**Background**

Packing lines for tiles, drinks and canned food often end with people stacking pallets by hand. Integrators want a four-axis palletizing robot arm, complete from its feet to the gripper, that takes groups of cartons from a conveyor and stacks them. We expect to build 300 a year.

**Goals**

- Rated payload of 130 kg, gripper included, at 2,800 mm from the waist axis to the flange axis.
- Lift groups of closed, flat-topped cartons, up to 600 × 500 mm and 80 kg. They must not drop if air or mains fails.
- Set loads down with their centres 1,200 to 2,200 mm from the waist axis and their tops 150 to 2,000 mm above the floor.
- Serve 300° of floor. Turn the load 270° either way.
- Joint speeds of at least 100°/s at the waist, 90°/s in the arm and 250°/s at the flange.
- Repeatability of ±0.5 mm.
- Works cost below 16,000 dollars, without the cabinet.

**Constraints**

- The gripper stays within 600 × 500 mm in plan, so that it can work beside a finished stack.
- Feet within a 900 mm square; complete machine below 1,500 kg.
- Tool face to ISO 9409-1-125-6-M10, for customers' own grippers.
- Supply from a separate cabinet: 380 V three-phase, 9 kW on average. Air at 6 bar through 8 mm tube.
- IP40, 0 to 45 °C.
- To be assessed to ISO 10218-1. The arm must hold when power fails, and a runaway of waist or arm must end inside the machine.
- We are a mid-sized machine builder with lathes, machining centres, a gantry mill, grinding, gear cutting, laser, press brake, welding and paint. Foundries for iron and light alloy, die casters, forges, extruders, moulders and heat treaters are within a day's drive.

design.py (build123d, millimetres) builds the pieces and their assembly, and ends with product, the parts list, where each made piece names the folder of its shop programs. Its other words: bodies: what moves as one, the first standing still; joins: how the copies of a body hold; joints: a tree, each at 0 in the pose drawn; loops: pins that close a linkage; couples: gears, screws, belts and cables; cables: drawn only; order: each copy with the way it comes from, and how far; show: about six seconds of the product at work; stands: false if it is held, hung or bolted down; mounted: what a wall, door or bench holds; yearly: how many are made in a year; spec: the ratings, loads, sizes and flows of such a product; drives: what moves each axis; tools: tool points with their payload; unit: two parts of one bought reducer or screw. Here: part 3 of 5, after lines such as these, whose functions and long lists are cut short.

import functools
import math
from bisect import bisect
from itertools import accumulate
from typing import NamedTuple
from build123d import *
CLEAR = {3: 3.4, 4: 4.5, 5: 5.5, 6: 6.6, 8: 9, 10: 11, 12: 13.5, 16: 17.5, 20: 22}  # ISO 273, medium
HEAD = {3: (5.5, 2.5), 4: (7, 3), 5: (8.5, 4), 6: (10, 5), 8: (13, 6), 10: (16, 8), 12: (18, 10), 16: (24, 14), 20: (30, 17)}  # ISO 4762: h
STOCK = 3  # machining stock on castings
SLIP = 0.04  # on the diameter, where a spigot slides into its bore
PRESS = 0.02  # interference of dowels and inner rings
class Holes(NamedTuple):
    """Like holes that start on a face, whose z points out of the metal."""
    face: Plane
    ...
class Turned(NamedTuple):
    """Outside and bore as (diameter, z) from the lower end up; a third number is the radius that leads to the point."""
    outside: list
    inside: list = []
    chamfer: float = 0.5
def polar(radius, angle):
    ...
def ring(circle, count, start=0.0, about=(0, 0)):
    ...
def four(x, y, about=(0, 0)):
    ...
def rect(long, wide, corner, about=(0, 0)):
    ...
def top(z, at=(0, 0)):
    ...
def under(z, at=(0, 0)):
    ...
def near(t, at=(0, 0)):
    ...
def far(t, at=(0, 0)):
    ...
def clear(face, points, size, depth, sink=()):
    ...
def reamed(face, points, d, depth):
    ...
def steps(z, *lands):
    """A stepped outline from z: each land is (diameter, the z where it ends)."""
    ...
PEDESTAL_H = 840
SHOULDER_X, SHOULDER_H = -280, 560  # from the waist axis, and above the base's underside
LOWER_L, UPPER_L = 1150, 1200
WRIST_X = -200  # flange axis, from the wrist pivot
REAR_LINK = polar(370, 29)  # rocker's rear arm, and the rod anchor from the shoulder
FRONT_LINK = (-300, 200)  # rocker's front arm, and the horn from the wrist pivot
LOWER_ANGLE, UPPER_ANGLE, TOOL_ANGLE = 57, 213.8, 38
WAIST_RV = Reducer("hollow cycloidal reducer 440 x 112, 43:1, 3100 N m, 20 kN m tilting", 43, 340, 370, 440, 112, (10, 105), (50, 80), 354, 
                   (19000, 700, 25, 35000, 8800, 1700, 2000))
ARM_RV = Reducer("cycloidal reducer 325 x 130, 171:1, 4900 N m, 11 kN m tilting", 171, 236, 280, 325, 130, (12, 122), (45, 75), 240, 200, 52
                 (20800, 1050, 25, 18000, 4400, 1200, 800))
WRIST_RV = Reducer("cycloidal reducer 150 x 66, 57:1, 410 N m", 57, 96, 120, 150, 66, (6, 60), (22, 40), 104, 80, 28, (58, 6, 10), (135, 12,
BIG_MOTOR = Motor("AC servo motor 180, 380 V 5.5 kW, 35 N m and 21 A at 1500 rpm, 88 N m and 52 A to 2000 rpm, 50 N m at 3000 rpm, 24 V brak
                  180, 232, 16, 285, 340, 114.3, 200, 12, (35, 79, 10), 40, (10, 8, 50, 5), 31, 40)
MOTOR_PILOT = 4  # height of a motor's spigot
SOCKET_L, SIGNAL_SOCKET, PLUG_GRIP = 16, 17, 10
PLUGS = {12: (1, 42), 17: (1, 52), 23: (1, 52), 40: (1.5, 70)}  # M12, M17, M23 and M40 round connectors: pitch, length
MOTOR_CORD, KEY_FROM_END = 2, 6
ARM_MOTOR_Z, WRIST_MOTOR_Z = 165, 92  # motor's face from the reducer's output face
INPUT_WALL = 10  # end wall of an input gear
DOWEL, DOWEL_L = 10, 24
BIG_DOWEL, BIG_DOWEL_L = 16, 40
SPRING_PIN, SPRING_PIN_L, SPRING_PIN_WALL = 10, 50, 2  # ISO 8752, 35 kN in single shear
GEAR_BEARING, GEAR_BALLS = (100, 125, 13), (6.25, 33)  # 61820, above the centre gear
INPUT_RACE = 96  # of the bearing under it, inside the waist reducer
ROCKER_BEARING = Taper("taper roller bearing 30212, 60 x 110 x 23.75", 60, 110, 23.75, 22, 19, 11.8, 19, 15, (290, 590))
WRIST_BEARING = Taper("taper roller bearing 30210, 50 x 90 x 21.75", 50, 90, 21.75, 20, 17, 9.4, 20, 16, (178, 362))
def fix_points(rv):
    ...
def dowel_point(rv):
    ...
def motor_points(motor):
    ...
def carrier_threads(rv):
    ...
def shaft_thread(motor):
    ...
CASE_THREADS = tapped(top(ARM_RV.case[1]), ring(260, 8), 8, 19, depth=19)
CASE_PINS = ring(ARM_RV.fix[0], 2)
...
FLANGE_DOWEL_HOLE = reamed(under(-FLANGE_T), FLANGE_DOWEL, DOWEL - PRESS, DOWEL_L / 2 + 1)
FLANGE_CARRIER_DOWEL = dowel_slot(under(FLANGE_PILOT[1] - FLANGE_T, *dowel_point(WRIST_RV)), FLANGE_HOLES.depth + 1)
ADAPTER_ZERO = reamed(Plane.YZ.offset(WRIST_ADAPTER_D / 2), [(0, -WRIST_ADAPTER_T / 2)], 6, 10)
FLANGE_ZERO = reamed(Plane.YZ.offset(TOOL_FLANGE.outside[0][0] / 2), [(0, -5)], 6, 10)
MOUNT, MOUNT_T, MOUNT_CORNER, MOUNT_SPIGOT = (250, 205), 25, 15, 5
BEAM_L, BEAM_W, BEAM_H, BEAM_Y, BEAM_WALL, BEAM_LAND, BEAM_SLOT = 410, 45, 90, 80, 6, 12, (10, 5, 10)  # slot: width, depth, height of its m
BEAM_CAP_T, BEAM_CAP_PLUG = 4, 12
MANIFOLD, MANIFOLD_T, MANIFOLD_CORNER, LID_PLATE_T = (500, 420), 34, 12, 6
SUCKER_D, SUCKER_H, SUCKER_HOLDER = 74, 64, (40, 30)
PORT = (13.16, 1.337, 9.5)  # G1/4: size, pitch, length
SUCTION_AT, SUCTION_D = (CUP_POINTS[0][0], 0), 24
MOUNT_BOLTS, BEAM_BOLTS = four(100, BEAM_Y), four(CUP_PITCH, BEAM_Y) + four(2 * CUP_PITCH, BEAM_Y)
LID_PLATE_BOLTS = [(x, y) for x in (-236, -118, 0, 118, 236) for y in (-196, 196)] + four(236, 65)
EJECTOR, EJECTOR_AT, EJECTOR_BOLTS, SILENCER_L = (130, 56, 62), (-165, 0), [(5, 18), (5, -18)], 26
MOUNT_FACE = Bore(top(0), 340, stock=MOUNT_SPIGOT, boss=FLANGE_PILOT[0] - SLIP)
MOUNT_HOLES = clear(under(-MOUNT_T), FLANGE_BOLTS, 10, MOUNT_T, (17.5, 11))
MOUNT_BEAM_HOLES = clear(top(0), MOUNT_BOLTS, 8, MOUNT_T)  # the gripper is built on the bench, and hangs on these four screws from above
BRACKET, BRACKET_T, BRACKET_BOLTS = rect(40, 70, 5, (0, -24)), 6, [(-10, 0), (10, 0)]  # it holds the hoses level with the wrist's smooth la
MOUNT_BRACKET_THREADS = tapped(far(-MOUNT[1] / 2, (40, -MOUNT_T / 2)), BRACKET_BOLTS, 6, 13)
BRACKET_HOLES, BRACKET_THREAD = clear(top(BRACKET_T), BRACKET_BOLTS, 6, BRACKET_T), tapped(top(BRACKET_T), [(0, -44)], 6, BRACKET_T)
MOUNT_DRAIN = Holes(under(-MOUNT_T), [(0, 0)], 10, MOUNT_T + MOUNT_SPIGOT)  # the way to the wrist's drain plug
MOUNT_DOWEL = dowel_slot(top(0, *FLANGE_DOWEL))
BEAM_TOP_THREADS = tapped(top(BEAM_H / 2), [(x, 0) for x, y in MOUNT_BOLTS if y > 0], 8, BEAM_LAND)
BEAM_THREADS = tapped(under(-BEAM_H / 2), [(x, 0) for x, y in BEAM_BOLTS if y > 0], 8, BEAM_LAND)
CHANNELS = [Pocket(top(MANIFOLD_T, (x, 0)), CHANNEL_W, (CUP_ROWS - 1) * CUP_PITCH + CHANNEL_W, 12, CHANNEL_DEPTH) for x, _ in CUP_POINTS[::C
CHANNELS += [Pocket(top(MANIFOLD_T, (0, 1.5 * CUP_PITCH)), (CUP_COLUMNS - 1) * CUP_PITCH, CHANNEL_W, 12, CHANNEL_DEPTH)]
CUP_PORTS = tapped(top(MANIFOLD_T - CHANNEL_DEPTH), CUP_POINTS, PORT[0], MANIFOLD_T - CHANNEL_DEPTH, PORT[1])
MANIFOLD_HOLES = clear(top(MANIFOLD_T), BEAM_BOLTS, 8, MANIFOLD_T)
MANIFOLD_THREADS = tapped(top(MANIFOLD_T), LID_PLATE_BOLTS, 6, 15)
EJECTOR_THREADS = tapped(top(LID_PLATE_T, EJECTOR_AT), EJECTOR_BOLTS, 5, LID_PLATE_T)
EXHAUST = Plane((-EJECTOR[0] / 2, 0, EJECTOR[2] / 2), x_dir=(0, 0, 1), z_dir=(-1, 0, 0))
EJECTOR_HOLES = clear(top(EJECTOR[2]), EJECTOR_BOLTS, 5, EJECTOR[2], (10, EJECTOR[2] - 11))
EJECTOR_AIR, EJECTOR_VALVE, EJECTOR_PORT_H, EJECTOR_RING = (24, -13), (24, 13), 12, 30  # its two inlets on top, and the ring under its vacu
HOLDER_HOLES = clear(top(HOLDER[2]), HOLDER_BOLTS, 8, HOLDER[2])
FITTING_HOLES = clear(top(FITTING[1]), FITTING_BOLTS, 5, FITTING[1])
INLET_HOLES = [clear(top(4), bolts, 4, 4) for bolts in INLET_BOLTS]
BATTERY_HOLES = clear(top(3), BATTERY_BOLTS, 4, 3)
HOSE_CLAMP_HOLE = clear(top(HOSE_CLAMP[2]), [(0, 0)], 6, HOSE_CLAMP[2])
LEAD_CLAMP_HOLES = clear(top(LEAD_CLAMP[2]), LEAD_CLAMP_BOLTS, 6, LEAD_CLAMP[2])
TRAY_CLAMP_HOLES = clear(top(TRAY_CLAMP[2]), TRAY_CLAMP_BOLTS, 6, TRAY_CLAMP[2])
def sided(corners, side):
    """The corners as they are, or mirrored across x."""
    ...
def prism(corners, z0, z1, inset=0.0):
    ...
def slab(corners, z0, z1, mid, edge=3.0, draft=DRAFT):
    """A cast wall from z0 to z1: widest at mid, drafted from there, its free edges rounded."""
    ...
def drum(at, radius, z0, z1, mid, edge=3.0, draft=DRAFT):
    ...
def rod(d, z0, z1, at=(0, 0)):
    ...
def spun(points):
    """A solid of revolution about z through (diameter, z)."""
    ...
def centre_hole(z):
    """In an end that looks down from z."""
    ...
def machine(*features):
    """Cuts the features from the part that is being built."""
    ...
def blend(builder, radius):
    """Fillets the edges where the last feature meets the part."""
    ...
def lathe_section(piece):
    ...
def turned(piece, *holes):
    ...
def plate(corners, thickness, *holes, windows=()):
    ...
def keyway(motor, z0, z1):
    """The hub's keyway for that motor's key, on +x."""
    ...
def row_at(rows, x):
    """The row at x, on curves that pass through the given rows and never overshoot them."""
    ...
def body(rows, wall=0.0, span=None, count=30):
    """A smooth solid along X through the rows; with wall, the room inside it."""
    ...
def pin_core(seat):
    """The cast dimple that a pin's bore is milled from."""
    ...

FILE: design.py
@functools.cache
def rocker_skin():
    rear, front = (seat[0].face.origin.Z - STOCK for seat in (REAR_SEAT, FRONT_SEAT))
    with BuildPart() as skin:
        add(slab(ROCKER, *ROCKER_T, ROCKER_MID, 8, 3))
        add(drum((0, 0), ROCKER_HUB_R, ROCKER_HUB_T[0] - STOCK, ROCKER_HUB_T[1] + STOCK, ROCKER_MID, 2))
        blend(skin, 12)
        add(drum(REAR_LINK, ROCKER_BOSS_R, rear, rear + 68, ROCKER_MID, 2.5))
        add(drum(FRONT_LINK, ROCKER_BOSS_R, ROCKER_T[0] - 2, ROCKER_T[1] + 4, ROCKER_MID, 2.5))
        add(drum(FRONT_LINK, STEM_R + 2, front, ROCKER_T[0], ROCKER_T[0], 1))
        blend(skin, 8)
        add([slab(FINGER_WEB, FINGER_WEB_T, ROCKER_MID - 2, ROCKER_MID - 2, 3), slab(FINGER_RIB, *FINGER_RIB_T, ROCKER_MID - 1, 4)])
        add(FINGER_FRAME * slab(rect(*FINGER, 4, (FINGER_R, 0)), FINGER_END, FINGER_RIB_T[0] + 5, FINGER_END, 0, -FINGER_DRAFT))
        blend(skin, 5)
        add([pin_core(REAR_SEAT), pin_core(FRONT_SEAT)], mode=Mode.SUBTRACT)
    return skin.part


def rocker_core():
    low, high, seat = *ROCKER_HUB_T, ROCKER_SEAT - STOCK
    wide, narrow = ROCKER_BEARING.outer - 2 * STOCK, ROCKER_WAIST.cored
    return spun([(0, low - 25), *steps(low - 25, (wide, low + seat), (narrow, high - seat), (wide, high + 25)), (0, high + 25)])


def make_rocker():
    with BuildPart() as rocker:
        add(rocker_skin())
        add(rocker_core(), mode=Mode.SUBTRACT)
        machine(*ROCKER_FACES, *ROCKER_SEATS, ROCKER_WAIST, *REAR_SEAT, *FRONT_SEAT, ROCKER_CAP_THREADS, ROCKER_HOLDER_THREADS, ROCKER_CLAMPS, *FINGER_THREADS)
    return rocker.part


def make_rocker_spacer():
    return turned(ROCKER_SPACER)


def make_end_washer():
    return turned(END_WASHER, WASHER_HOLES)


def make_rocker_cap():
    return turned(ROCKER_CAP, ROCKER_CAP_HOLES)


def rod_band(length, bow, width, start, end):
    """Corners of a band with round ends along the rod's centre line."""
    ends = [(*rod_point(length, bow, share), width / 2) for share in (start, end)]
    if not bow:
        return ends
    radius = (length ** 2 / 4 + bow ** 2) / (2 * bow)
    return [ends[0], (length / 2, radius - bow, radius + width / 2), ends[1], (length / 2, radius - bow, width / 2 - radius)]


@functools.cache
def rod_skin(length, bow, width):
    """An I-section shank with a rib between its bays, and an eye at each end."""
    bay, reach = width - 2 * ROD_FLANGE, (ROD_RIB + width - 2 * ROD_FLANGE) / 2 / length
    with BuildPart() as skin:
        add(slab(rod_band(length, bow, width, 0, 1), -ROD_T / 2, ROD_T / 2, 0, 4, 3))
        for k in range(ROD_BAYS):
            band = rod_band(length, bow, bay, max(k / ROD_BAYS + reach, 0.075), min((k + 1) / ROD_BAYS - reach, 0.925))
            add([slab(band, ROD_WEB / 2, ROD_T / 2 + 1, ROD_T / 2 + 1, 4, 10), slab(band, -ROD_T / 2 - 1, -ROD_WEB / 2, -ROD_T / 2 - 1, 4, 10)], mode=Mode.SUBTRACT)
        add([drum((x, 0), EYE_R + 1, -EYE_W / 2 - STOCK, EYE_W / 2 + STOCK, 0, 2) for x in (0, length)])
    return skin.part


def rod_cores(length):
    return [rod(EYE_SHOULDER[0] - 2 * STOCK, -EYE_W / 2 - 25, EYE_W / 2 + 25, (x, 0)) for x in (0, length)]


def levelling_rod(length, bow, width):
    with BuildPart() as link:
        add(rod_skin(length, bow, width))
        add(rod_cores(length), mode=Mode.SUBTRACT)
        machine(*eye_seats(length, 1), *eye_seats(length, -1), *eye_waists(length), *eye_threads(length), rib_holes(length, bow))
    return link.part


def make_rear_rod():
    return levelling_rod(LOWER_L, REAR_ROD_BOW, REAR_ROD_W)


def make_upper_rod():
    return levelling_rod(UPPER_L, 0, UPPER_ROD_W)


def make_rod_pin():
    return turned(ROD_PIN)


def make_rod_collar():
    return turned(COLLAR)


def make_rod_spacer():
    return turned(ROD_SPACER)


def make_rod_cap():
    return turned(ROD_CAP, ROD_CAP_HOLES)


# ---- Upper arm

@functools.cache
def upper_skin():
    with BuildPart() as skin:
        add(body(UPPER))
        add(drum((0, 0), ROOT_R + 1, ROOT_T[0] - STOCK, ROOT_T[1] + STOCK, 0.5, 2.5))
        add(slab(ROOT_LUG, -ROOT_LUG_T, ROOT_LUG_T, 0, 4))
        blend(skin, 8)
        add(LINK_DOG_FRAMES[-1] * slab(sided(TAIL, -1), *TAIL_T, 0.5, 2))
        for side in (1, -1):
            add(DOG_FRAMES[side] * slab(sided(DOG, side), *DOG_T, 0, 2))
            blend(skin, 4)
            add(LINK_DOG_FRAMES[side] * slab(sided(LINK_DOG, side), *LINK_DOG_T, 0, 2))
            blend(skin, 4)
        add(LINK_DOG_FRAMES[-1] * slab(sided(TAIL_POCKET, -1), TAIL_T[0] - 1, TAIL_FLOOR, TAIL_T[0] - 1, 5, 3), mode=Mode.SUBTRACT)
        add(drum((UPPER_L, 0), UPPER_END_R, -UPPER_END_T - STOCK, UPPER_END_T + STOCK, 0.5, 2.5))
        blend(skin, 3)
        add(slab(VANE, -UPPER_END_T - STOCK + 1, 6, 0, 1, 1))
        for size, at in ((ROOT_HATCH, ROOT_HATCH_AT), (END_HATCH, END_HATCH_AT)):
            add(slab(rect(size[0] + 6, size[1] + 6, 13, at), HATCH_T - STOCK, -38, -38, 1, 3))
            blend(skin, 3)
    return skin.part


@functools.cache
def upper_cores():
    """The beam's room with its two windows, the reducer's pot, and the wrist bearings' bore."""
    with BuildPart() as room:
        add(body(UPPER, UPPER_WALL, UPPER_ROOM_X))
        add(rod(2 * ROOT_R + 2, *ROOT_T), mode=Mode.SUBTRACT)
        with BuildSketch(Plane.XZ):
            Polygon(*DOG_BED, align=None)
        extrude(amount=ROOT_R, both=True, mode=Mode.SUBTRACT)
        for size, at in ((ROOT_HATCH, ROOT_HATCH_AT), (END_HATCH, END_HATCH_AT)):
            add(prism(rect(size[0] - 2 * HATCH_LAND, size[1] - 2 * HATCH_LAND, 12, at), HATCH_T - 35, -20))
    pot = spun([(0, ROOT_T[0] - 30), *steps(ROOT_T[0] - 30, (ROOT_BACK.cored, ROOT_FLOOR), (ROOT_FACE.cored, ROOT_T[1] + 30)), (0, ROOT_T[1] + 30)])
    end, seat, wide = UPPER_END_T + 25, UPPER_END_T - WRIST_SEAT + STOCK, WRIST_BEARING.outer - 2 * STOCK
    return room.part, pot, Pos(UPPER_L, 0) * spun([(0, -end), *steps(-end, (wide, -seat), (END_WAIST.cored, seat), (wide, end)), (0, end)])


def make_upper_arm():
    with BuildPart() as arm:
        add(upper_skin())
        add(upper_cores(), mode=Mode.SUBTRACT)
        machine(ROOT_FACE, ROOT_SEAT, ROOT_BACK, ROOT_MOTOR_SEAT, *END_FACES, *END_SEATS, END_WAIST, *HATCH_FACES)
        machine(ROOT_THREADS, ROOT_PIN_SEATS, ROOT_MOTOR_THREADS, ROOT_PLUGS, *HATCH_THREADS, UPPER_VENTS, ROOT_ZERO)
    return arm.part


def make_root_hatch():
    return plate(rect(*ROOT_HATCH, 10), HATCH_PLATE, HATCH_HOLES[0], ARM_FITTING_THREADS, *ROOT_GLANDS, windows=[HARNESS_WINDOW])


def make_end_hatch():
    return plate(rect(*END_HATCH, 10), HATCH_PLATE, HATCH_HOLES[1], *END_SOCKETS.values())


# ---- Wrist

@functools.cache
def wrist_casting():
    upright = Plane((0, 0, 0), x_dir=(1, 0, 0), z_dir=(0, 1, 0))
    plan, floor = [(WRIST_X, 0, CUP_R), (120, 0, CUP_R)], CUP_Y + CUP_FLOOR
    hollow = upright * prism(plan, floor, 300, CUP_WALL)
    with BuildPart() as root:
        add(prism(HORN[:2], 0, HORN_T[0] + 4, 2))
        add([hollow, upright * rod(2 * HORN_ROOT_R, 0, 300, HORN_FLARE), HORN_RISE * rod(2 * HORN_ROOT_R, -100, 100)], mode=Mode.SUBTRACT)
    with BuildPart() as casting:
        add(slab(WRIST, -CUP_R - 1, CUP_R + 1, 0, 0, 1))
        add(upright * prism(plan, CUP_Y - 20, 300), mode=Mode.INTERSECT)
        add(hollow, mode=Mode.SUBTRACT)
        add(upright * prism(rect(300, 2 * (CUP_R - CUP_WALL), 12, (CUP_BACK + 150, 0)), CUP_Y - 20, floor + 1), mode=Mode.SUBTRACT)
        add(upright * rod(CUP_BOTTOM.cored, CUP_Y - 20, floor + 1, (WRIST_X, 0)), mode=Mode.SUBTRACT)
        add(prism(WRIST_WINDOW, 0, CUP_R + 5), mode=Mode.SUBTRACT)
        blend(casting, 3)
        add(prism(PLUG_NOTCH, -CUP_R - 5, -CUP_R / 2), mode=Mode.SUBTRACT)
        add(drum((0, 0), FORK_R, FORK_IN, FORK_T + FORK_FACES[0].stock, CUP_R - 8, 1))
        add(drum((0, 0), FORK_R, -FORK_T - FORK_FACES[0].stock, -FORK_IN, 8 - CUP_R, 1))
        add(slab(HORN, *HORN_T, CUP_R - 8, 4))
        add(drum(FRONT_LINK, ROCKER_BOSS_R - 2, HORN_BOSS_T, HORN_SEAT[0].face.origin.Z + STOCK, CUP_R - 8, 2.5))
        blend(casting, 5)
        add(root.part)
        add([rod(FORK_FACES[0].cored, -FORK_T - 5, FORK_T + 5), pin_core(HORN_SEAT)], mode=Mode.SUBTRACT)
    return casting.part


def make_wrist_housing():
    with BuildPart() as wrist:
        add(wrist_casting())
        machine(CUP_BOTTOM, CUP_SEAT, *FORK_FACES, *FORK_SEATS, *HORN_SEAT, CUP_THREADS, CUP_DRAINS, FORK_HOLES, FORK_THREADS, SENSOR_THREAD, WRIST_CLAMP_THREAD, LEAD_CLAMP_THREADS)
    return wrist.part


def make_wrist_shaft():
    with BuildPart() as shaft:
        add(turned(WRIST_SHAFT, WRIST_SHAFT_HOLES, WRIST_END_THREADS))
        add(centre_hole(-FORK_T), mode=Mode.SUBTRACT)
    return shaft.part


def make_wrist_sleeve():
    return turned(WRIST_SLEEVE)


def make_wrist_spacer():
    return turned(WRIST_SPACER)


def make_wrist_adapter():
    return turned(WRIST_ADAPTER, WRIST_ADAPTER_HOLES, WRIST_CASE_THREADS, WRIST_MOTOR_THREADS, WRIST_FILL, ADAPTER_ZERO)


def make_tool_flange():
    return turned(TOOL_FLANGE, *FLANGE_NOTCHES, FLANGE_HOLES, FLANGE_THREADS, FLANGE_DOWEL_HOLE, FLANGE_CARRIER_DOWEL, FLANGE_ZERO, WRIST_DRAIN)

# ---- Gripper

def make_gripper_mount():
    with BuildPart() as mount:
        add(prism(rect(*MOUNT, MOUNT_CORNER), -MOUNT_T, MOUNT_SPIGOT))
        machine(MOUNT_FACE)
        chamfer(mount.edges().group_by(Axis.Z)[-1], 1)
        machine(MOUNT_HOLES, MOUNT_BEAM_HOLES, MOUNT_BRACKET_THREADS, MOUNT_DOWEL, MOUNT_DRAIN)
    return mount.part


def make_hose_bracket():
    return plate(BRACKET, BRACKET_T, BRACKET_HOLES, BRACKET_THREAD)


def beam_section():
    """Outline and hollow of the extrusion: a slot in each side, and a land above and below for the screws."""
    wide, deep, z = BEAM_SLOT

    def round_trip(y, high, inset):
        side = [(y, -high), (y, z - wide / 2 - inset), (y - deep, z - wide / 2 - inset), (y - deep, z + wide / 2 + inset), (y, z + wide / 2 + inset), (y, high)]
        return side + [(-u, v) for u, v in side[::-1]]

    return round_trip(BEAM_W / 2, BEAM_H / 2, 0), round_trip(BEAM_W / 2 - BEAM_WALL, BEAM_H / 2 - BEAM_LAND, BEAM_WALL)


def make_gripper_beam():
    outline, hollow = beam_section()
    with BuildPart() as beam:
        with BuildSketch(Plane.YZ):
            Polygon(*outline, align=None)
            Polygon(*hollow, align=None, mode=Mode.SUBTRACT)
        extrude(amount=BEAM_L / 2, both=True)
        machine(BEAM_TOP_THREADS, BEAM_THREADS)
    return beam.part


def make_manifold():
    return plate(rect(*MANIFOLD, MANIFOLD_CORNER), MANIFOLD_T, *CHANNELS, CUP_PORTS, MANIFOLD_HOLES, MANIFOLD_THREADS)


def cover_holes(thickness):
    face = top(thickness)
    return clear(face, BEAM_BOLTS, 8, thickness), clear(face, LID_PLATE_BOLTS, 6, thickness), Holes(face, [SUCTION_AT], SUCTION_D, thickness)


def make_manifold_gasket():
    return plate(rect(*MANIFOLD, MANIFOLD_CORNER), GASKET_T, *cover_holes(GASKET_T))


def make_manifold_lid():
    return plate(rect(*MANIFOLD, MANIFOLD_CORNER), LID_PLATE_T, *cover_holes(LID_PLATE_T), EJECTOR_THREADS)


# ---- Bought: fasteners, bearings and seals

def hexagon(across, z0, z1):
    return Solid.extrude(Face(Wire.make_polygon([(*p, z0) for p in ring(across / math.cos(math.radians(30)), 6)])), Vector(0, 0, z1 - z0))


def socket_head(outline, key, high, deep):
    with BuildPart() as screw:
        revolve(lathe_section(outline), Axis.Z)
        add(hexagon(key, high - deep, high), mode=Mode.SUBTRACT)
    return screw.part


@functools.cache
def make_cap_screw(size, length):
    head, key = HEAD[size]
    return socket_head(Turned(steps(-length, (size, 0), (head, size)), chamfer=size / 16), key, size, size / 2)


def make_countersunk_screw():
    return socket_head(Turned([(10, -30), (10, -6.2), (22.4, 0)]), 6, 0, 4)


def make_grease_plug(size, _, length):
    return socket_head(Turned(steps(-length, (size, 0))), size / 2, 0, length / 2)


def make_washer(bore, outer, thick):
    return turned(Turned(steps(0, (outer, thick)), steps(0, (bore, thick)), 0.1))


def make_lock_nut():
    with BuildPart() as nut:
        add([hexagon(8, 0, 4.7), rod(7.5, 4.7, 6.2)])
        add(rod(EARTH_THREAD.tap, 0, 6.2), mode=Mode.SUBTRACT)
    return nut.part


def make_clamp_spacer():
    high = CLAMP_Z - DECK_H[1]
    return turned(Turned(steps(0, (12, high)), steps(0, (6.4, high)), 0.2))


def make_dowel(d, length):
    return turned(Turned(steps(0, (d, length)), chamfer=1))


def make_spring_pin():
    """It hangs from z = 0."""
    with BuildPart() as pin:
        revolve(lathe_section(Turned(steps(-SPRING_PIN_L, (SPRING_PIN, 0)), steps(-SPRING_PIN_L, (SPRING_PIN - 2 * SPRING_PIN_WALL, 0)), 0.8)), Axis.Z)
        with Locations((0, -SPRING_PIN / 2, -SPRING_PIN_L / 2)):
            Box(1.2, SPRING_PIN, SPRING_PIN_L, mode=Mode.SUBTRACT)
    return pin.part


def make_spring_washer():
    """Pressed flat."""
    with BuildPart() as washer:
        add(make_washer(*SPRING_WASHER))
        with Locations(Location((SPRING_WASHER[1] / 2, 0, SPRING_WASHER[2] / 2), (30, 0, 0))):
            Box(SPRING_WASHER[1] / 2, 0.3, 4 * SPRING_WASHER[2], mode=Mode.SUBTRACT)
    return washer.part


def make_standoff():
    return turned(Turned(steps(0, (STANDOFF_HOLES.d, STANDOFF_H)), steps(0, (3, STANDOFF_H)), 0.1))


def make_o_ring(mean, cord):
    with BuildPart() as seal:
        Torus(mean / 2, cord / 2)
    return seal.part


def ring_groove(mean, cord):
    """For an O-ring in a face that looks down from z = 0."""
    return spun([*steps(0, (mean + 1.3 * cord, 0.8 * cord)), *steps(0, (mean - 1.3 * cord, 0.8 * cord))[::-1]])


def make_shaft_seal(shaft, outer, width):
    """The air side lies on z = 0."""
    shell = [(outer, 0), (outer, width), (outer - 3, width), (outer - 3, 0.28 * width)]
    lip = [(shaft + a * width, b * width) for a, b in ((0.6, 0.28), (0.7, 0.9), (0.46, 0.95), (0, 0.72), (0.44, 0))]
    with BuildPart() as seal:
        add(spun(shell + lip))
    return seal.part


def taper_cones(bearing):
    """The rollers' own taper and their lean in radians, and the height at which all cones meet."""
    pitch = (bearing.bore + bearing.outer) / 4
    taper = math.radians(bearing.angle) * bearing.roller / (2 * pitch + bearing.roller)
    lean = math.radians(bearing.angle) - taper
    return taper, lean, bearing.width - 0.53 * bearing.cone - pitch / math.tan(lean)


def make_bearing_cup(bearing):
    apex, slope = taper_cones(bearing)[2], math.tan(math.radians(bearing.angle))
    return turned(Turned(steps(0, (bearing.outer, bearing.cup)), [(2 * (z - apex) * slope + 0.08, z) for z in (0, bearing.cup)]))


def make_bearing_cone(bearing):
    taper, lean, apex = taper_cones(bearing)
    low, high = (bearing.width - share * bearing.cone for share in (0.87, 0.19))
    small, large = (2 * (z - apex) * math.tan(lean - taper) + 0.2 for z in (low, high))
    start, long = ((low + high) / 2 - apex) / math.cos(lean) - 0.33 * bearing.cone, 0.66 * bearing.cone
    ribs = [*steps(bearing.width - bearing.cone, (small + 0.24 * bearing.roller, low)), (small, low), (large, high), *steps(high, (large + 0.7 * bearing.roller, bearing.width))]
    roller = Solid.make_cone(start * math.tan(taper), (start + long) * math.tan(taper), long, top(start))
    with BuildPart() as cone:
        revolve(lathe_section(Turned(ribs, steps(bearing.width - bearing.cone, (bearing.bore, bearing.width)))), Axis.Z)
        add([Rot(0, 0, 360 * k / bearing.rollers) * Pos(0, 0, apex) * Rot(0, math.degrees(lean), 0) * roller for k in range(bearing.rollers)])
    return cone.part


def roller_size(race, outer):
    return 0.375 * (outer - race)


def roller_span(race, outer, z):
    """Where the shoulders stand to each side of the rollers of a bearing that begins at z."""
    return [z + (outer - race) / 4 + side * (roller_size(race, outer) / 2 + 0.05) for side in (-1, 1)]


def make_rolling_bearing(race, outer):
    """Outer ring and rolling elements; the inner raceway is ground on the shaft."""
    roller, width = roller_size(race, outer), (outer - race) / 2
    with BuildPart() as bearing:
        revolve(lathe_section(Turned(steps(0, (outer, width)), steps(0, (race + 1.8 * roller, width)))), Axis.Z)
        with Locations((0, 0, width / 2)), PolarLocations((race + roller) / 2 + 0.03, round(1.4 * (race + roller) / roller)):
            Cylinder(roller / 2, roller)
    return bearing.part


def make_gear_bearing_outer():
    (bore, outer, width), ball = GEAR_BEARING, GEAR_BALLS[0]
    with BuildPart() as bearing:
        revolve(lathe_section(Turned(steps(0, (outer, width)), steps(0, ((bore + outer) / 2 + 0.6 * ball, width)))), Axis.Z)
        with Locations((0, 0, width / 2)):
            Torus((bore + outer) / 4, ball / 2 + 0.05, mode=Mode.SUBTRACT)
    return bearing.part


def make_gear_bearing_inner():
    """The inner ring with the balls."""
    (bore, outer, width), (ball, count) = GEAR_BEARING, GEAR_BALLS
    with BuildPart() as bearing:
        revolve(lathe_section(Turned(steps(0, ((bore + outer) / 2 - 0.6 * ball, width)), steps(0, (bore, width)))), Axis.Z)
        with Locations((0, 0, width / 2)), PolarLocations((bore + outer) / 4, count):
            Sphere(ball / 2)
    return bearing.part


# ---- Bought: cycloidal reducers, whose teeth and pins are left undrawn

def reducer_levels(rv):
    """Where the output plate ends, and where the back plate begins and ends."""
    return [round(share * rv.length) for share in (0.36, 0.68, 0.87)]


def crank_sizes(rv):
    """Circle of the three cranks, their diameter and their throw."""
    return rv.bore / 2 + rv.input / 2 - 4, round((rv.race - rv.input) / 5), rv.length / 80


def case_holes(rv, side):
    """The flange's holes, from the output side (0) or the motor side (1)."""
    return clear((under, top)[side](rv.rim[side]), fix_points(rv), rv.fix[2], rv.rim[1] - rv.rim[0])


def case_ring(rv):
    """Mean diameter and height of the O-ring on the case's spigot."""
    return rv.spigot - rv.cord, rv.case[1] - 7


def make_reducer_case(rv):
    front, back, _ = reducer_levels(rv)
    groove = case_ring(rv)[1]
    outside = steps(rv.case[0], (rv.spigot, rv.rim[0]), (rv.flange, rv.rim[1]), (rv.spigot, groove - 0.58 * rv.cord), (rv.spigot - 1.6 * rv.cord, groove + 0.58 * rv.cord), (rv.spigot, rv.case[1]))
    inside = steps(rv.case[0], (rv.bore, front), ((rv.bore + rv.race) / 2, back), (rv.bore, rv.case[1]))
    return turned(Turned(outside, inside), case_holes(rv, 0), *[CASE_THREADS, case_holes(rv, 0)._replace(points=CASE_PINS, d=SPRING_PIN)] * (rv is ARM_RV))


def make_reducer_carrier(rv):
    front, back, end = reducer_levels(rv)
    circle, crank, _ = crank_sizes(rv)
    shoulder = rv.race + roller_size(rv.race, rv.bore)
    output = steps(0, (rv.carrier, rv.case[0] - 1), (shoulder, roller_span(rv.race, rv.bore, front - (rv.bore - rv.race) / 2)[0]), (rv.race, front))
    with BuildPart() as carrier:
        revolve(lathe_section(Turned(output, steps(0, (rv.input + 4, front)))), Axis.Z)
        revolve(lathe_section(Turned(steps(back, (rv.race, roller_span(rv.race, rv.bore, back)[1]), (shoulder, end)), steps(back, (rv.input + 4, end)))), Axis.Z)
        add([rod(crank, front, back, p) for p in ring(circle, 3, 60)])
        add([ring_groove(rv.ring, rv.cord), *(rod(crank, front - 4, end, p) for p in ring(circle, 3))], mode=Mode.SUBTRACT)
        machine(carrier_threads(rv), reamed(under(0), dowel_point(rv), DOWEL - PRESS, DOWEL_L / 2 + 1))
    return carrier.part


def make_cycloid_disc(rv):
    front, back, _ = reducer_levels(rv)
    circle, crank, throw = crank_sizes(rv)
    holes = [(*p, crank / 2 + throw + 0.5) for p in ring(circle, 6)] + [(0, 0, rv.input / 2 + 3)]
    return plate([(0, 0, (rv.bore + rv.race) / 4 - throw - 0.05)], (back - front) / 2 - 1, windows=[[hole] for hole in holes])


def make_reducer_crank(rv):
    """Journal, two opposed eccentrics and the planet wheel."""
    front, back, end = reducer_levels(rv)
    circle, crank, throw = crank_sizes(rv)
    middle = (front + back) / 2
    with BuildPart() as shaft:
        revolve(lathe_section(Turned(steps(front - 4, (crank, end + 2), (circle - rv.input - 0.6, rv.length)))), Axis.Z)
        add([rod(crank + 2 * throw + 1, z + 0.5, z + middle - front - 0.5, (x, 0)) for z, x in ((front, throw), (middle, -throw))])
    return shaft.part


def make_input_gear(rv, motor):
    """It lies as on the motor's shaft."""
    end, mouth = -motor.shaft[1], -MOTOR_PILOT - 1
    with BuildPart() as gear:
        revolve(lathe_section(Turned(steps(end - INPUT_WALL, (rv.input, mouth)), steps(end - INPUT_WALL, (CLEAR[motor.shaft[2]], end), (motor.shaft[0], mouth)))), Axis.Z)
        add(keyway(motor, end, mouth), mode=Mode.SUBTRACT)
    return gear.part


def input_bearing():
    """Race, outside and height of the bearing in the waist carrier's back plate."""
    outer = WAIST_RV.input + 4
    return INPUT_RACE, outer, reducer_levels(WAIST_RV)[2] - (outer - INPUT_RACE) / 2


def make_input_sleeve():
    """The waist reducer's hollow input gear. It carries the centre gear, and the two run in a bearing in the carrier and another in the turret."""
    rv, (race, outer, back), end = WAIST_RV, input_bearing(), reducer_levels(WAIST_RV)[2]
    outside = steps(back, (race, roller_span(race, outer, back)[1]), (race + roller_size(race, outer), end + 1.5), (rv.input, rv.length + 0.5), (SLEEVE_FLANGE, GEAR_Z), (SLEEVE_SPIGOT - SLIP, GEAR_Z + 10))
    return turned(Turned(outside, steps(back, (SLEEVE_BORE, GEAR_Z + 10))), SLEEVE_THREADS)


# ---- Bought: servomotors

def motor_level(motor, share):
    return round(share * motor.body)


def motor_bearings(motor):
    return 8, motor_level(motor, 0.72)


def motor_holes(motor):
    return clear(top(motor.plate), motor_points(motor), motor.screw, motor.plate)


def motor_socket(motor, size):
    """The face that a plug's nut begins on."""
    z = motor.body - 25 if size == motor.power else motor.length - 16
    return Plane((motor.frame / 2 + SOCKET_L - PLUG_GRIP, 0, z), x_dir=(0, 1, 0), z_dir=(1, 0, 0))


def make_motor_housing(motor):
    frame, seat, cap = motor.frame, 2 * motor.journal, round(0.62 * motor.frame)
    room = steps(-MOTOR_PILOT, (seat, motor_level(motor, 0.16)), (0.86 * frame, motor_level(motor, 0.7)), (seat, motor_level(motor, 0.83)),
                 (0.8 * frame, motor_level(motor, 0.97)), (motor.journal + 2, motor.body + 4), (cap - 8, motor.length - 4))
    with BuildPart() as housing:
        with BuildSketch():
            Rectangle(frame, frame)
            Circle(motor.corner / 2, mode=Mode.INTERSECT)
        extrude(amount=motor.plate)
        for start, end, inset in ((0, 0.22, 0), (0.22, 0.68, 2), (0.68, 1, 0)):  # front shield, stator pack, brake shield
            with BuildSketch(top(motor_level(motor, start))):
                Rectangle(frame - 2 * inset, frame - 2 * inset)
                Rectangle(*[motor.circle - 2 * motor.screw - 2 * inset] * 2, rotation=45, mode=Mode.INTERSECT)
            extrude(amount=motor_level(motor, end) - motor_level(motor, start))
        add([rod(motor.spigot, -MOTOR_PILOT, 0), drum((0, 0), cap / 2, motor.body, motor.length, motor.body, 3, 0)])
        add([motor_socket(motor, size) * rod(size, cap / 2 - frame / 2 - SOCKET_L, PLUG_GRIP) for size in (motor.power, SIGNAL_SOCKET)])
        add([spun([(0, -MOTOR_PILOT), *room, (0, room[-1][1])]), ring_groove(motor_ring(motor), MOTOR_CORD)], mode=Mode.SUBTRACT)
        machine(motor_holes(motor))
    return housing.part


def motor_ring(motor):
    return round(motor.spigot) + 7


def make_motor_stator(motor):
    frame, z = motor.frame, [motor_level(motor, share) for share in (0.18, 0.24, 0.62, 0.68)]
    return turned(Turned(steps(z[0], (0.8 * frame, z[1]), (0.86 * frame, z[2]), (0.8 * frame, z[3])), steps(z[0], (0.55 * frame, z[1]), (0.5 * frame, z[2]), (0.55 * frame, z[3]))))


def key_seat(motor):
    return Plane((motor.shaft[0] / 2 - motor.key[3], 0, KEY_FROM_END + motor.key[2] / 2 - motor.shaft[1]), x_dir=(0, 0, 1), z_dir=(1, 0, 0))


def make_key(motor):
    with BuildPart() as key:
        with BuildSketch():
            SlotOverall(motor.key[2], motor.key[0])
        extrude(amount=motor.key[1])
    return key.part


def make_motor_rotor(motor):
    """Shaft, magnet core, brake disc and the stub that turns the encoder."""
    journal, shoulder = motor.journal, motor.journal + roller_size(motor.journal, 2 * motor.journal)
    front, rear = (roller_span(journal, 2 * journal, z) for z in motor_bearings(motor))
    outside = steps(-motor.shaft[1], (motor.shaft[0], -MOTOR_PILOT), (journal, front[1]), (shoulder, motor_level(motor, 0.24)), (motor.frame / 2 - 1.4, motor_level(motor, 0.62)), (shoulder, rear[0]),
                    (journal, motor_level(motor, 0.85)), (0.7 * motor.frame, motor_level(motor, 0.87)), (journal, motor.body), (10, motor.length - 10))
    with BuildPart() as rotor:
        revolve(lathe_section(Turned(outside)), Axis.Z)
        add(key_seat(motor) * make_key(motor), mode=Mode.SUBTRACT)
        machine(shaft_thread(motor))
    return rotor.part


def make_motor_brake(motor):
    low, face, high = (motor_level(motor, share) for share in (0.83, 0.87, 0.97))
    return turned(Turned(steps(low, (0.8 * motor.frame, high)), steps(low, (0.72 * motor.frame, face + 0.3), (motor.journal + 2, high))))


def make_motor_encoder(motor):
    return turned(Turned(steps(motor.body + 4, (0.45 * motor.frame, motor.length - 8)), steps(motor.body + 4, (10.2, motor.length - 9))))


def make_motor_plug(size):
    long = PLUGS[size][1]
    return turned(Turned([*steps(0, (size + 4, 18), (size + 1, long - 12)), (size - 4, long)], steps(0, (size, PLUG_GRIP)), 1))


# ---- Bought: balancer, conduit fittings, electrics and vacuum parts

def balancer_eye():
    with BuildPart() as eye:
        Cylinder(32, BALANCER_EYE)
        Hole(BALANCER_PIN_D / 2)
    return eye.part


def make_balancer_cylinder():
    start, end = BALANCER_BARREL
    collar, collar_from, collar_to = BALANCER_COLLAR
    barrel = Turned([(BALANCER_EYE - 4, 20), (BALANCER_EYE - 4, start - 10),
                     *steps(start, (BALANCER_D, collar_from), (collar, collar_to), (BALANCER_D, end - 20), (BALANCER_D - 12, end))],
                    [(0, 20), *steps(BALANCER_ROOM[0], (0, BALANCER_ROOM[0]), (BALANCER_BORE, BALANCER_ROOM[1]), (BALANCER_ROD + 0.06, end))[1:]], 1)
    with BuildPart() as cylinder:
        add([balancer_eye(), Plane.YZ * turned(barrel)])
        add(near(BALANCER_D / 2, (BALANCER_VALVE[2], 0)) * hexagon(BALANCER_VALVE[0], -2, BALANCER_VALVE[1]))
    return cylinder.part


def make_balancer_rod():
    shank = Turned([*steps(-BALANCER_ROD_L, (BALANCER_BORE - 0.06, 30 - BALANCER_ROD_L), (BALANCER_ROD, -44)), (BALANCER_EYE - 4, -36), (BALANCER_EYE - 4, -20)])
    with BuildPart() as piston:
        add([balancer_eye(), Plane.YZ * turned(shank)])
    return piston.part


def make_buffer(pad):
    return turned(Turned(steps(-BUFFER_STUD[1], (BUFFER_STUD[0], 0), pad), chamfer=1))


def make_linkage_sensor():
    """It lies with its lock nut on z = 0."""
    end = SENSOR_TIP + SENSOR_L
    with BuildPart() as sensor:
        add([turned(Turned(steps(SENSOR_TIP, (SENSOR_THREAD.tap, end)))), hexagon(17, 0, 4)])
    return sensor.part


def make_hose_clamp():
    """Its two ways lie along y."""
    wide, long, thick = HOSE_CLAMP
    with BuildPart() as clamp:
        add(prism(rect(wide, long, 2), 0, thick))
        add([Plane.XZ * rod(HARNESS[name][0], -long, long, (x, thick / 2)) for name, x in HOSE_WAYS.items()], mode=Mode.SUBTRACT)
        machine(HOSE_CLAMP_HOLE)
    return clamp.part


def make_lead_clamp():
    """Its five ways lie along x."""
    long, wide, high = LEAD_CLAMP
    with BuildPart() as clamp:
        add(prism(rect(long, wide, 3), 0, high))
        add([Plane.YZ * rod(HARNESS[name][0], -long, long, (0, z)) for name, z in LEAD_WAYS.items()], mode=Mode.SUBTRACT)
        machine(LEAD_CLAMP_HOLES)
    return clamp.part


def make_tray_clamp():
    """Its eleven ways lie along y."""
    wide, long, high = TRAY_CLAMP
    with BuildPart() as clamp:
        add(prism(rect(wide, long, 4), 0, high))
        add([Plane.XZ * rod(d, -long, long, (v, TRAY_CLAMP_AXIS + u)) for d, _, (u, v) in HARNESS.values()], mode=Mode.SUBTRACT)
        machine(TRAY_CLAMP_HOLES)
    return clamp.part


def make_panel_socket(name):
    """Its collar lies on z = 0; the plug screws on above it."""
    _, size, plug = END_WAYS[name]
    with BuildPart() as socket:
        add([rod(size, -SOCKET_BACK, 0), hexagon(size + 2, 0, SOCKET_COLLAR - 1), rod(plug, 0, SOCKET_COLLAR + PLUG_GRIP)])
    return socket.part


def make_beam_cap():
    """Its inner face lies on x = 0."""
    with BuildPart() as cap:
        add(Plane.YZ * slab(rect(BEAM_W, BEAM_H, 3), 0, BEAM_CAP_T, 0, 1.5, 0))
        with BuildSketch(Plane.YZ):
            Polygon(*beam_section()[1], align=None)
        extrude(amount=-BEAM_CAP_PLUG)
    return cap.part


def make_tube_liner():
    lip, high, long = TUBE_LINER
    with BuildPart() as liner:
        add(spun([*steps(-high, (lip, 0), (TUBE_BORE, long)), *steps(-high, (LINER_BORE, long))[::-1]]))
        fillet(liner.edges().group_by(Axis.Z)[0].sort_by(SortBy.RADIUS)[0], high - 2)
    return liner.part


def make_hole_plug():
    """Its head lies on z = 0."""
    head, high, long = HOLE_PLUG
    return turned(Turned(steps(-long, (TOP_CLAMPS.d, 0), (head, high))))


def make_base_strip():
    """It lies along x on the top plate; its ends reach down into the milled seats, beside the base's pads."""
    edge = TOP_SEATS[0].face.origin.X - TOP_SEATS[0].long / 2
    with BuildPart() as strip:
        add(Solid.make_box(RELIEF_W, FOAM_W, RELIEF, top(0, (-RELIEF_W / 2, FOAM_Y))))
        add(Solid.make_box(2 * edge, FOAM_W + 2, TOP_BLANK - TOP_T + 1, top(-1, (-edge, FOAM_Y - 1))), mode=Mode.SUBTRACT)
        add([rod(CLIP_HOLES.d, TOP_BLANK - TOP_T - FOAM_CLIP_L, TOP_BLANK - TOP_T + 1, p) for p in FOAM_CLIPS])
    return strip.part


def make_vent_screen():
    """Its mesh, drawn as a disc, lies under z = 0."""
    return turned(Turned(steps(-SCREEN_L, (UPPER_VENTS.d, 0)), steps(-SCREEN_L, (UPPER_VENTS.d - 1.6, -1)), 0.2))


def make_post_plug():
    with BuildPart() as plug:
        add(prism(rect(POST, POST, POST_CORNER), 0, 26))
        add(Solid.make_sphere(36, top(-10)), mode=Mode.INTERSECT)
        add(prism(rect(POST, POST, POST_CORNER), -14, 0, POST_WALL))
        add(prism(rect(POST - 12, POST - 12, 2), -14, 8), mode=Mode.SUBTRACT)
    return plug.part


def make_conduit_holder():
    long, wide, thick = HOLDER
    along = Plane.YZ.shift_origin((0, 0, HOLDER_H))
    with BuildPart() as holder:
        add([prism(rect(long, wide, 8), 0, thick), prism(rect(long - 12, 26, 2), 0, HOLDER_H - 10), *(along * rod(CONDUIT_D + 9, x - 6, x + 6) for x in (10 - long / 2, long / 2 - 10))])
        add(along * rod(CONDUIT_D, -long, long), mode=Mode.SUBTRACT)
        machine(HOLDER_HOLES)
    return holder.part


def make_conduit_socket():
    with BuildPart() as socket:
        add([prism(rect(FITTING[0], FITTING[0], 7), 0, FITTING[1]), rod(FITTING_THREAD[0], 0, FITTING_THREAD[2]), rod(FITTING_INSERT[0], -FITTING_INSERT[1], 0)])
        machine(FITTING_HOLES)
    return socket.part


def make_conduit_fitting():
    """A ring nut and an elbow; the conduit leaves along +x."""
    d, high = FITTING_NUT
    with BuildPart() as fitting:
        revolve(lathe_section(Turned(steps(FITTING[1] + 1, (d, high)), steps(FITTING[1] + 1, (FITTING_THREAD[0], FITTING_THREAD[2])), 1)), Axis.Z)
        with BuildLine(Plane.XZ) as way:
            FilletPolyline((0, high), (0, FITTING_H), (FITTING_L, FITTING_H), radius=FITTING_H - high - 1)
        with BuildSketch(top(high)):
            Circle(CONDUIT_D / 2 + 4)
        sweep(path=way.line)
        add(Plane.YZ * rod(CONDUIT_D + 0.5, FITTING_L - 20, FITTING_L, (0, FITTING_H)), mode=Mode.SUBTRACT)
    return fitting.part


def make_gland(gland):
    thread, length, spanner, high, cable = gland
    with BuildPart() as fitting:
        add([spun([(0, -length), *steps(-length, (thread, 0), (spanner - 3, high - 3)), (cable + 3, high), (0, high)]), hexagon(spanner, 0, 5), hexagon(spanner, 8, high - 6)])
        add(rod(cable, -length, high), mode=Mode.SUBTRACT)
    return fitting.part


def make_grommet():
    with BuildPart() as grommet:
        add(prism(WINDOW, 1, BOX_FLANGE - 1, -0.4))
        add([rod(d, 0, BOX_FLANGE, (y, GROMMET_Z)) for d, y, _ in HARNESS.values()], mode=Mode.SUBTRACT)
    return grommet.part


def make_harness_grommet():
    """Its collar reaches down to the cable tube's end."""
    end = DECK_Z + TUBE_L - TURRET_Z - CLAMP_Z
    with BuildPart() as grommet:
        add([prism(CLAMP_WINDOW, 0, CLAMP_T, -0.2), *(prism(CLAMP_WINDOW, z, z + CLAMP_LIP, -2) for z in (-CLAMP_LIP, CLAMP_T))])
        add(rod(CLAMP_COLLAR, end, -CLAMP_LIP))
        add([rod(d, end, CLAMP_T + CLAMP_LIP, at) for d, _, at in HARNESS.values()], mode=Mode.SUBTRACT)
    return grommet.part


def make_earth_lug():
    (wide, thick), (d, long) = LUG_PALM, LUG_TUBE
    along = Plane.YZ.shift_origin((0, 0, d / 2 + 0.1))
    with BuildPart() as lug:
        add([prism([(0, 0, wide / 2), (LUG_END - long, 0, d / 4)], 0, thick), along * rod(d, LUG_END - long - 1, LUG_END)])
        add([rod(5.3, 0, thick), along * rod(3.1, LUG_END - long + 2, LUG_END)], mode=Mode.SUBTRACT)
    return lug.part


def make_inlet(k, columns, pin):
    long, cut = INLET_L[k], INLET_CUTS[k]
    with BuildPart() as inlet:
        add([prism(rect(long, INLET_W, 4), 0, INLET_HOLES[k].depth), prism(rect(long - 20, INLET_W, 4), 0, INLET_H), prism(rect(*cut, 3), -20, 0, 1)])
        add(prism(rect(*cut, 3), INLET_H - 14, INLET_H), mode=Mode.SUBTRACT)
        with Locations((0, 0, INLET_H - 9)), GridLocations((cut[0] - 18) / (columns - 1), 16, columns, 2):
            Cylinder(pin / 2, 10)
        machine(INLET_HOLES[k])
    return inlet.part


def make_button():
    return turned(Turned(steps(-33, (9, -26), (14, -15), (BUTTON_THREADS.tap, 0), (18, 2), (12, 2.3)), chamfer=0.2))


def make_air_inlet():
    with BuildPart() as inlet:
        add([spun([(0, -18), *steps(-18, (14, -12), (AIR_THREAD.tap, 0), (14, 16)), (0, 16)]), hexagon(19, 0, 6)])
        add(rod(8, -18, 16), mode=Mode.SUBTRACT)
    return inlet.part


def make_battery():
    long, wide, high = BATTERY
    with BuildPart() as pack:
        add([slab(rect(long, wide, 4), 0, high, 0, 2, 0), prism(rect(long + 24, 12, 4), 0, BATTERY_HOLES.depth)])
        machine(BATTERY_HOLES)
    return pack.part


def make_ejector():
    long, wide, high = EJECTOR
    port = (SUCTION_AT[0] - EJECTOR_AT[0], 0)
    with BuildPart() as ejector:
        add(slab(rect(long, wide, 6), 0, high, 0, 4, 0))
        add([rod(d, high - 1, high + EJECTOR_PORT_H, at) for d, at in ((14, EJECTOR_AIR), (SENSOR_THREAD.tap, EJECTOR_VALVE))])
        add([rod(SUCTION_D, 0, high - 20, port), Pos(*port) * ring_groove(EJECTOR_RING, MOTOR_CORD)], mode=Mode.SUBTRACT)
        add([EXHAUST * rod(20, -long / 2 - port[0], 0), rod(8, high - 6, high + EJECTOR_PORT_H, EJECTOR_AIR)], mode=Mode.SUBTRACT)
        machine(EJECTOR_HOLES)
    return ejector.part


def make_silencer():
    return turned(Turned(steps(-10, (20, 0), (44, SILENCER_L)), steps(-10, (14, SILENCER_L - 4)), 2))


def make_cup_holder():
    d, high = SUCKER_HOLDER
    with BuildPart() as holder:
        add([rod(20, -high - 8, -high), rod(d, -high, -10), hexagon(d - 8, -10, 0), rod(PORT[0], 0, PORT[2])])
        add(rod(6, -high - 8, PORT[2]), mode=Mode.SUBTRACT)
    return holder.part


def make_suction_cup():
    """A bellows of two and a half folds, hanging from z = 0."""
    fold = (SUCKER_H - 10) / 5
    skin = [(SUCKER_D if k % 2 == 0 else SUCKER_D - 16, k * fold - SUCKER_H) for k in range(5)]
    with BuildPart() as cup:
        with BuildSketch(Plane.XZ):
            outside = [*skin, (SUCKER_D - 8, -5), (SUCKER_HOLDER[0], 0), (20, 0), (20, -8), (SUCKER_D - 18, -9)]
            Polygon(*[(d / 2, z) for d, z in [*outside, *((d - 6, z) for d, z in skin[::-1])]], align=None)
        revolve(axis=Axis.Z)
    return cup.part


# ---- Places in the pose

def side_view(at, angle=0.0, t=0.0):
    return Location(Plane.XZ) * Pos(at.X, at.Y, t) * Rot(0, 0, angle)


def seats(holes, *frames):
    """Where the heads of the screws in those holes bear."""
    return [frame * holes.face.location * Pos(*p, -holes.sink[1] if holes.sink else 0) for frame in frames for p in holes.points]


def facing(frame, low, high):
    """Two places on the frame's axis, the lower one turned over."""
    return [frame * under(low).location, frame * top(high).location]


SHOULDER = Vector(SHOULDER_X, PEDESTAL_H + SHOULDER_H)
ELBOW = SHOULDER + polar(LOWER_L, LOWER_ANGLE)
WRIST_PIVOT = ELBOW + polar(UPPER_L, UPPER_ANGLE)
LEGS = [Pos(*p, FOOT_T) for p in four(LEG_AT, LEG_AT)]
QUARTERS = [Rot(0, 0, 90 * k) for k in range(4)]
ON_BASE, ON_TURRET = Pos(0, 0, PEDESTAL_H), Pos(0, 0, PEDESTAL_H + TURRET_Z)
ON_LOWER, ON_UPPER, ON_ROCKER, ON_WRIST = side_view(SHOULDER, LOWER_ANGLE), side_view(ELBOW, UPPER_ANGLE), side_view(ELBOW), side_view(WRIST_PIVOT)
ON_REAR_ROD, ON_UPPER_ROD = side_view(SHOULDER + REAR_LINK, LOWER_ANGLE, REAR_ROD_T), side_view(WRIST_PIVOT + FRONT_LINK, UPPER_ANGLE - 180, UPPER_ROD_T)
ON_CUP = Pos(WRIST_PIVOT.X + WRIST_X, 0, WRIST_PIVOT.Y + CUP_Y)
ON_PANEL = ON_BASE * BOX_FACE.offset(GASKET_GAP).location

ON_BATTERY_GASKET = ON_PANEL * Pos(*BATTERY_AT, PANEL_T)
ON_BATTERY_COVER = ON_BATTERY_GASKET * Pos(0, 0, GASKET_GAP)
ON_BOARD, ON_BATTERY = ON_PANEL * under(PANEL_T - STANDOFF_H, BOARD_AT).location, ON_BATTERY_COVER * under(0).location
INLETS = [ON_PANEL * Pos(*at, PANEL_T) for at in INLET_AT]
ON_STOP_PIN, ON_ZERO, ON_TUBE = ON_BASE * STOP_SEAT.face.location, ON_BASE * Pos(*ZERO_AT, TUNNEL_H), ON_BASE * Pos(0, 0, DECK_Z)
ON_TRAY = ON_BASE * Pos(0, 0, RELIEF - TRAY_T)
ON_PEDESTAL_GASKET = under(PEDESTAL_H - TOP_T).location
ON_PEDESTAL_COVER = ON_PEDESTAL_GASKET * Pos(0, 0, GASKET_GAP)
ON_TRAY_CLAMP = ON_TRAY * TRAY_CLAMP_THREADS.face.location
ON_CLAMP = ON_TURRET * Pos(0, 0, CLAMP_Z)
BASE_STUDS, PLATE_STUD = seats(BOX_EARTH, ON_BASE), ON_PANEL * under(0, EARTH_THREAD.points[0]).location
EARTH_LUGS = [*BASE_STUDS, PLATE_STUD]
EARTH_STACK = list(accumulate((LUG_PALM[1], EARTH_WASHER[2], SPRING_WASHER[2])))
ON_POST = ON_TURRET * Pos(POST_X, -POST_T - POST / 2, POST_Z)

WAIST_DRIVE, WRIST_CASE = ON_BASE * Pos(0, 0, WAIST_Z), ON_CUP * Pos(0, 0, WRIST_RV_Z)
ARM_CASES = [ON_TURRET * far(SHOULDER_T, PIVOT).location, ON_UPPER * under(ELBOW_T).location]  # shoulder, elbow
ARM_CARRIERS = [ON_LOWER * under(SHOULDER_T).location, ON_LOWER * under(ELBOW_T, (LOWER_L, 0)).location]
WRIST_CARRIER = WRIST_CASE * Rot(0, 0, TOOL_ANGLE)
ON_ADAPTER = ARM_CASES[0] * Pos(0, 0, ARM_RV.case[1])
ON_SLEEVE = WAIST_DRIVE * Rot(0, 0, MOTOR_BEARING)
ON_GEAR = ON_SLEEVE * Pos(0, 0, GEAR_Z)
ON_GEAR_BEARING = ON_GEAR * Pos(0, 0, GEAR_HUB_H)
MOTORS = [ON_TURRET * MOTOR_FACE.face.location * Rot(0, 0, -90), *(case * Pos(0, 0, ARM_MOTOR_Z) for case in ARM_CASES)]  # waist, shoulder, elbow
ROTORS = [ON_TURRET * MOTOR_FACE.face.location * Rot(0, 0, MOTOR_BEARING + 180 / PINION_TEETH), *MOTORS[1:]]
ON_PINION = ROTORS[0] * Pos(0, 0, -MOTOR_PILOT - PINION_L)
WRIST_MOTOR = WRIST_CASE * Pos(0, 0, WRIST_MOTOR_Z) * Rot(0, 0, 90)

BALANCER_REAR = Vector(BALANCER_AT) + (0, PEDESTAL_H + TURRET_Z)
BALANCER_FRONT = SHOULDER + Vector(BALANCER_LUG).rotate(Axis.Z, LOWER_ANGLE)
BALANCER_ANGLE = math.degrees(math.atan2(*tuple(BALANCER_FRONT - BALANCER_REAR)[1::-1]))
ON_CYLINDER, ON_PISTON = (side_view(at, BALANCER_ANGLE, BALANCER_T) for at in (BALANCER_REAR, BALANCER_FRONT))
PIN_CAPS = [ON_TURRET * TURRET_CAP_THREADS.face.location, ON_LOWER * EAR_CAP_THREADS.face.location]
ON_HEAD = ON_LOWER * Pos(LOWER_L, 0)
ON_LID, ON_ROCKER_SHAFT, ON_ROCKER_WASHER = (ON_HEAD * Pos(0, 0, t) for t in (HEAD_T, SHAFT_T, ROCKER_STACK[1]))
ON_ROCKER_CAP, ON_WRIST_WASHER = ON_ROCKER * Pos(0, 0, ROCKER_HUB_T[1]), ON_WRIST * under(-FORK_T - 1).location
ROCKER_BEARINGS = facing(ON_ROCKER, ROCKER_HUB_T[0] + ROCKER_SEAT, ROCKER_HUB_T[1] - ROCKER_SEAT)
WRIST_BEARINGS = facing(ON_WRIST, WRIST_SEAT - UPPER_END_T, UPPER_END_T - WRIST_SEAT)
ROD_PINS = [frame * seat[0].face.location for frame, seat in ((ON_TURRET, ANCHOR_SEAT), (ON_ROCKER, REAR_SEAT), (ON_WRIST, HORN_SEAT), (ON_ROCKER, FRONT_SEAT))]
ROD_BEARINGS = [at for pin in ROD_PINS for at in facing(pin, EYE_GAP + EYE_SEAT, EYE_GAP + EYE_W - EYE_SEAT)]
ROD_CAPS = [frame * threads.face.location for frame, length in ((ON_REAR_ROD, LOWER_L), (ON_UPPER_ROD, UPPER_L)) for threads in eye_threads(length)]
HATCHES = [ON_UPPER * f.face.location for f in HATCH_FACES]
VENT_SCREENS = [ON_UPPER * face(row_at(UPPER, x)[k] - side * SCREEN_SUNK, (x, y)).location for face, k, side in ((top, 4, 1), (under, 3, -1)) for x, y in UPPER_VENTS.points[1:]]
FITTINGS = [ON_TURRET * FITTING_THREADS.face.location * Rot(0, 0, 180), HATCHES[0] * ARM_FITTING.location]
HOLDERS = [ON_TURRET * TURRET_HOLDER_THREADS.face.location * Rot(0, 0, 180), ON_LOWER * EAR_HOLDER_THREADS.face.location,
           *(ON_LOWER * Pos(x, CONDUIT_Y, HOLDER_PAD_T) for x in HOLDER_X[1:]), ON_ROCKER * ROCKER_HOLDER.location]

ON_TOOL = WRIST_CARRIER * Pos(0, 0, -FLANGE_T)
BEAMS = [ON_TOOL * Pos(0, y, -MOUNT_T - BEAM_H / 2) for y in (BEAM_Y, -BEAM_Y)]
ON_LID_PLATE = ON_TOOL * Pos(0, 0, -MOUNT_T - BEAM_H - LID_PLATE_T)
ON_MANIFOLD = ON_LID_PLATE * Pos(0, 0, -GASKET_GAP - MANIFOLD_T)
ON_EJECTOR = ON_LID_PLATE * Pos(*EJECTOR_AT, LID_PLATE_T)
DOWELS = [*(on * slot.face.location for on, slot in ((ON_BASE, DECK_DOWEL), (ON_LOWER, HUB_DOWEL), (ON_LOWER, HEAD_DOWEL), (ON_TOOL, MOUNT_DOWEL))), WRIST_CARRIER * Pos(*dowel_point(WRIST_RV)[0])]
BIG_DOWELS = [ON_BASE * Pos(*p, -BIG_DOWEL_L / 2) for p in BASE_DOWELS]
SPRING_PINS = [*seats(EAR_SPRING_PINS, ON_LOWER), *seats(case_holes(ARM_RV, 0)._replace(points=CASE_PINS), ARM_CASES[1])]  # their slots lie along the load
ON_BRACKET, ON_LEAD_CLAMP = ON_TOOL * MOUNT_BRACKET_THREADS.face.location, ON_WRIST * LEAD_CLAMP_THREADS.face.location
SENSORS = seats(SENSOR_THREAD, ON_WRIST)
SOCKETS = {name: HATCHES[1] * Pos(x, 0, HATCH_PLATE) for name, (x, _, _) in END_WAYS.items()}
END_PLUGS = {name: at * Pos(0, 0, SOCKET_COLLAR) for name, at in SOCKETS.items()}
SMALL_PLUG_SEATS = [END_PLUGS["valves"], END_PLUGS["sensor"], *(at * Pos(0, 0, SENSOR_TIP + SENSOR_L - PLUG_GRIP) for at in SENSORS),
                    ON_EJECTOR * Pos(*EJECTOR_VALVE, EJECTOR[2] + EJECTOR_PORT_H - PLUG_GRIP)]
BEAM_CAPS = [beam * Rot(0, 0, turn) * Pos(BEAM_L / 2, 0) for beam in BEAMS for turn in (0, 180)]
HOSE_CLAMPS = [*seats(WRIST_CLAMP_THREAD, ON_WRIST), *seats(BRACKET_THREAD, ON_BRACKET)]
GREASE_PLUGS = [*seats(WAIST_PLUGS, ON_TURRET), *seats(ADAPTER_PLUGS, ON_ADAPTER), *seats(ROOT_PLUGS, ON_UPPER), *seats(WAIST_DRAIN, ON_BASE), *(at for f in ARM_DRAINS for at in seats(f, ON_LOWER))]
SMALL_PLUGS = [*seats(WRIST_FILL, ON_CUP), *seats(WRIST_DRAIN, WRIST_CARRIER)]
BUFFERS = [at for holes in BUFFER_THREADS for at in seats(holes, ON_TURRET)]
ELBOW_BUFFERS = [at for features, frame in ((ELBOW_BUFFER_THREADS, ON_LOWER), (FINGER_THREADS, ON_ROCKER)) for holes in features for at in seats(holes, frame)]

# ISO 4762: size, length, places. From M6 they are class 12.9, but are tightened as 8.8 where they bear on aluminium or have less than 2.5 diameters of thread in it.
# The base screws, whose thread is in the pedestal's mild steel, are class 8.8 and are tightened to 400 N m.
# The base's earth screws have spring washers and the plate's has a lock nut, the battery cover's go in dry, and all others are set with thread locker.
# Against 15.4 kN m in an emergency stop, the eighteen on an arm reducer's carrier hold 22.8 by friction and the sixteen on its case 20; at the elbow two spring pins stand behind these with 10 more.
SCREWS = {
    "Base screw": (20, 55, seats(BASE_HOLES, ON_BASE)),
    "Tube screw": (6, 20, seats(TUBE_HOLES, ON_TUBE)),
    "Tray screw": (8, 20, seats(TRAY_HOLES, ON_TRAY)),
    "Tray clamp screw": (6, 60, seats(TRAY_CLAMP_HOLES, ON_TRAY_CLAMP)),
    "Pedestal cover screw": (5, 16, seats(PEDESTAL_COVER_HOLES, ON_PEDESTAL_COVER)),
    "Zero block screw": (8, 45, seats(ZERO_HOLES, ON_ZERO)),
    "Box screw": (8, 25, seats(BOX_HOLES, ON_BASE)),
    "Connector plate screw": (5, 16, seats(PANEL_HOLES, ON_PANEL)),
    "Inlet screw": (4, 8, [at for holes, frame in zip(INLET_HOLES, INLETS) for at in seats(holes, frame)]),
    "Board screw": (3, 6, seats(BOARD_HOLES, ON_BOARD)),
    "Battery screw": (4, 8, seats(BATTERY_HOLES, ON_BATTERY)),
    "Battery cover screw": (4, 12, seats(BATTERY_COVER_HOLES, ON_BATTERY_COVER)),
    "Base earth screw": (5, 30, [at * Pos(0, 0, EARTH_STACK[2]) for at in BASE_STUDS]),
    "Plate earth screw": (5, 16, seats(EARTH_THREAD, ON_PANEL)),
    "Waist carrier screw": (16, 60, seats(DECK_HOLES, ON_BASE)),
    "Waist case screw": (12, 50, seats(case_holes(WAIST_RV, 0), WAIST_DRIVE)),
    "Centre gear screw": (8, 35, seats(GEAR_HOLES, ON_GEAR)),
    "Harness plate screw": (6, 25, seats(CLAMP_HOLES, ON_CLAMP)),
    "Main motor screw": (12, 35, seats(motor_holes(BIG_MOTOR), *MOTORS)),
    "Arm input screw": (10, 30, [at * under(-BIG_MOTOR.shaft[1] - INPUT_WALL).location for at in ROTORS[1:]]),
    "Shoulder case screw": (12, 55, seats(case_holes(ARM_RV, 1), ARM_CASES[0])),
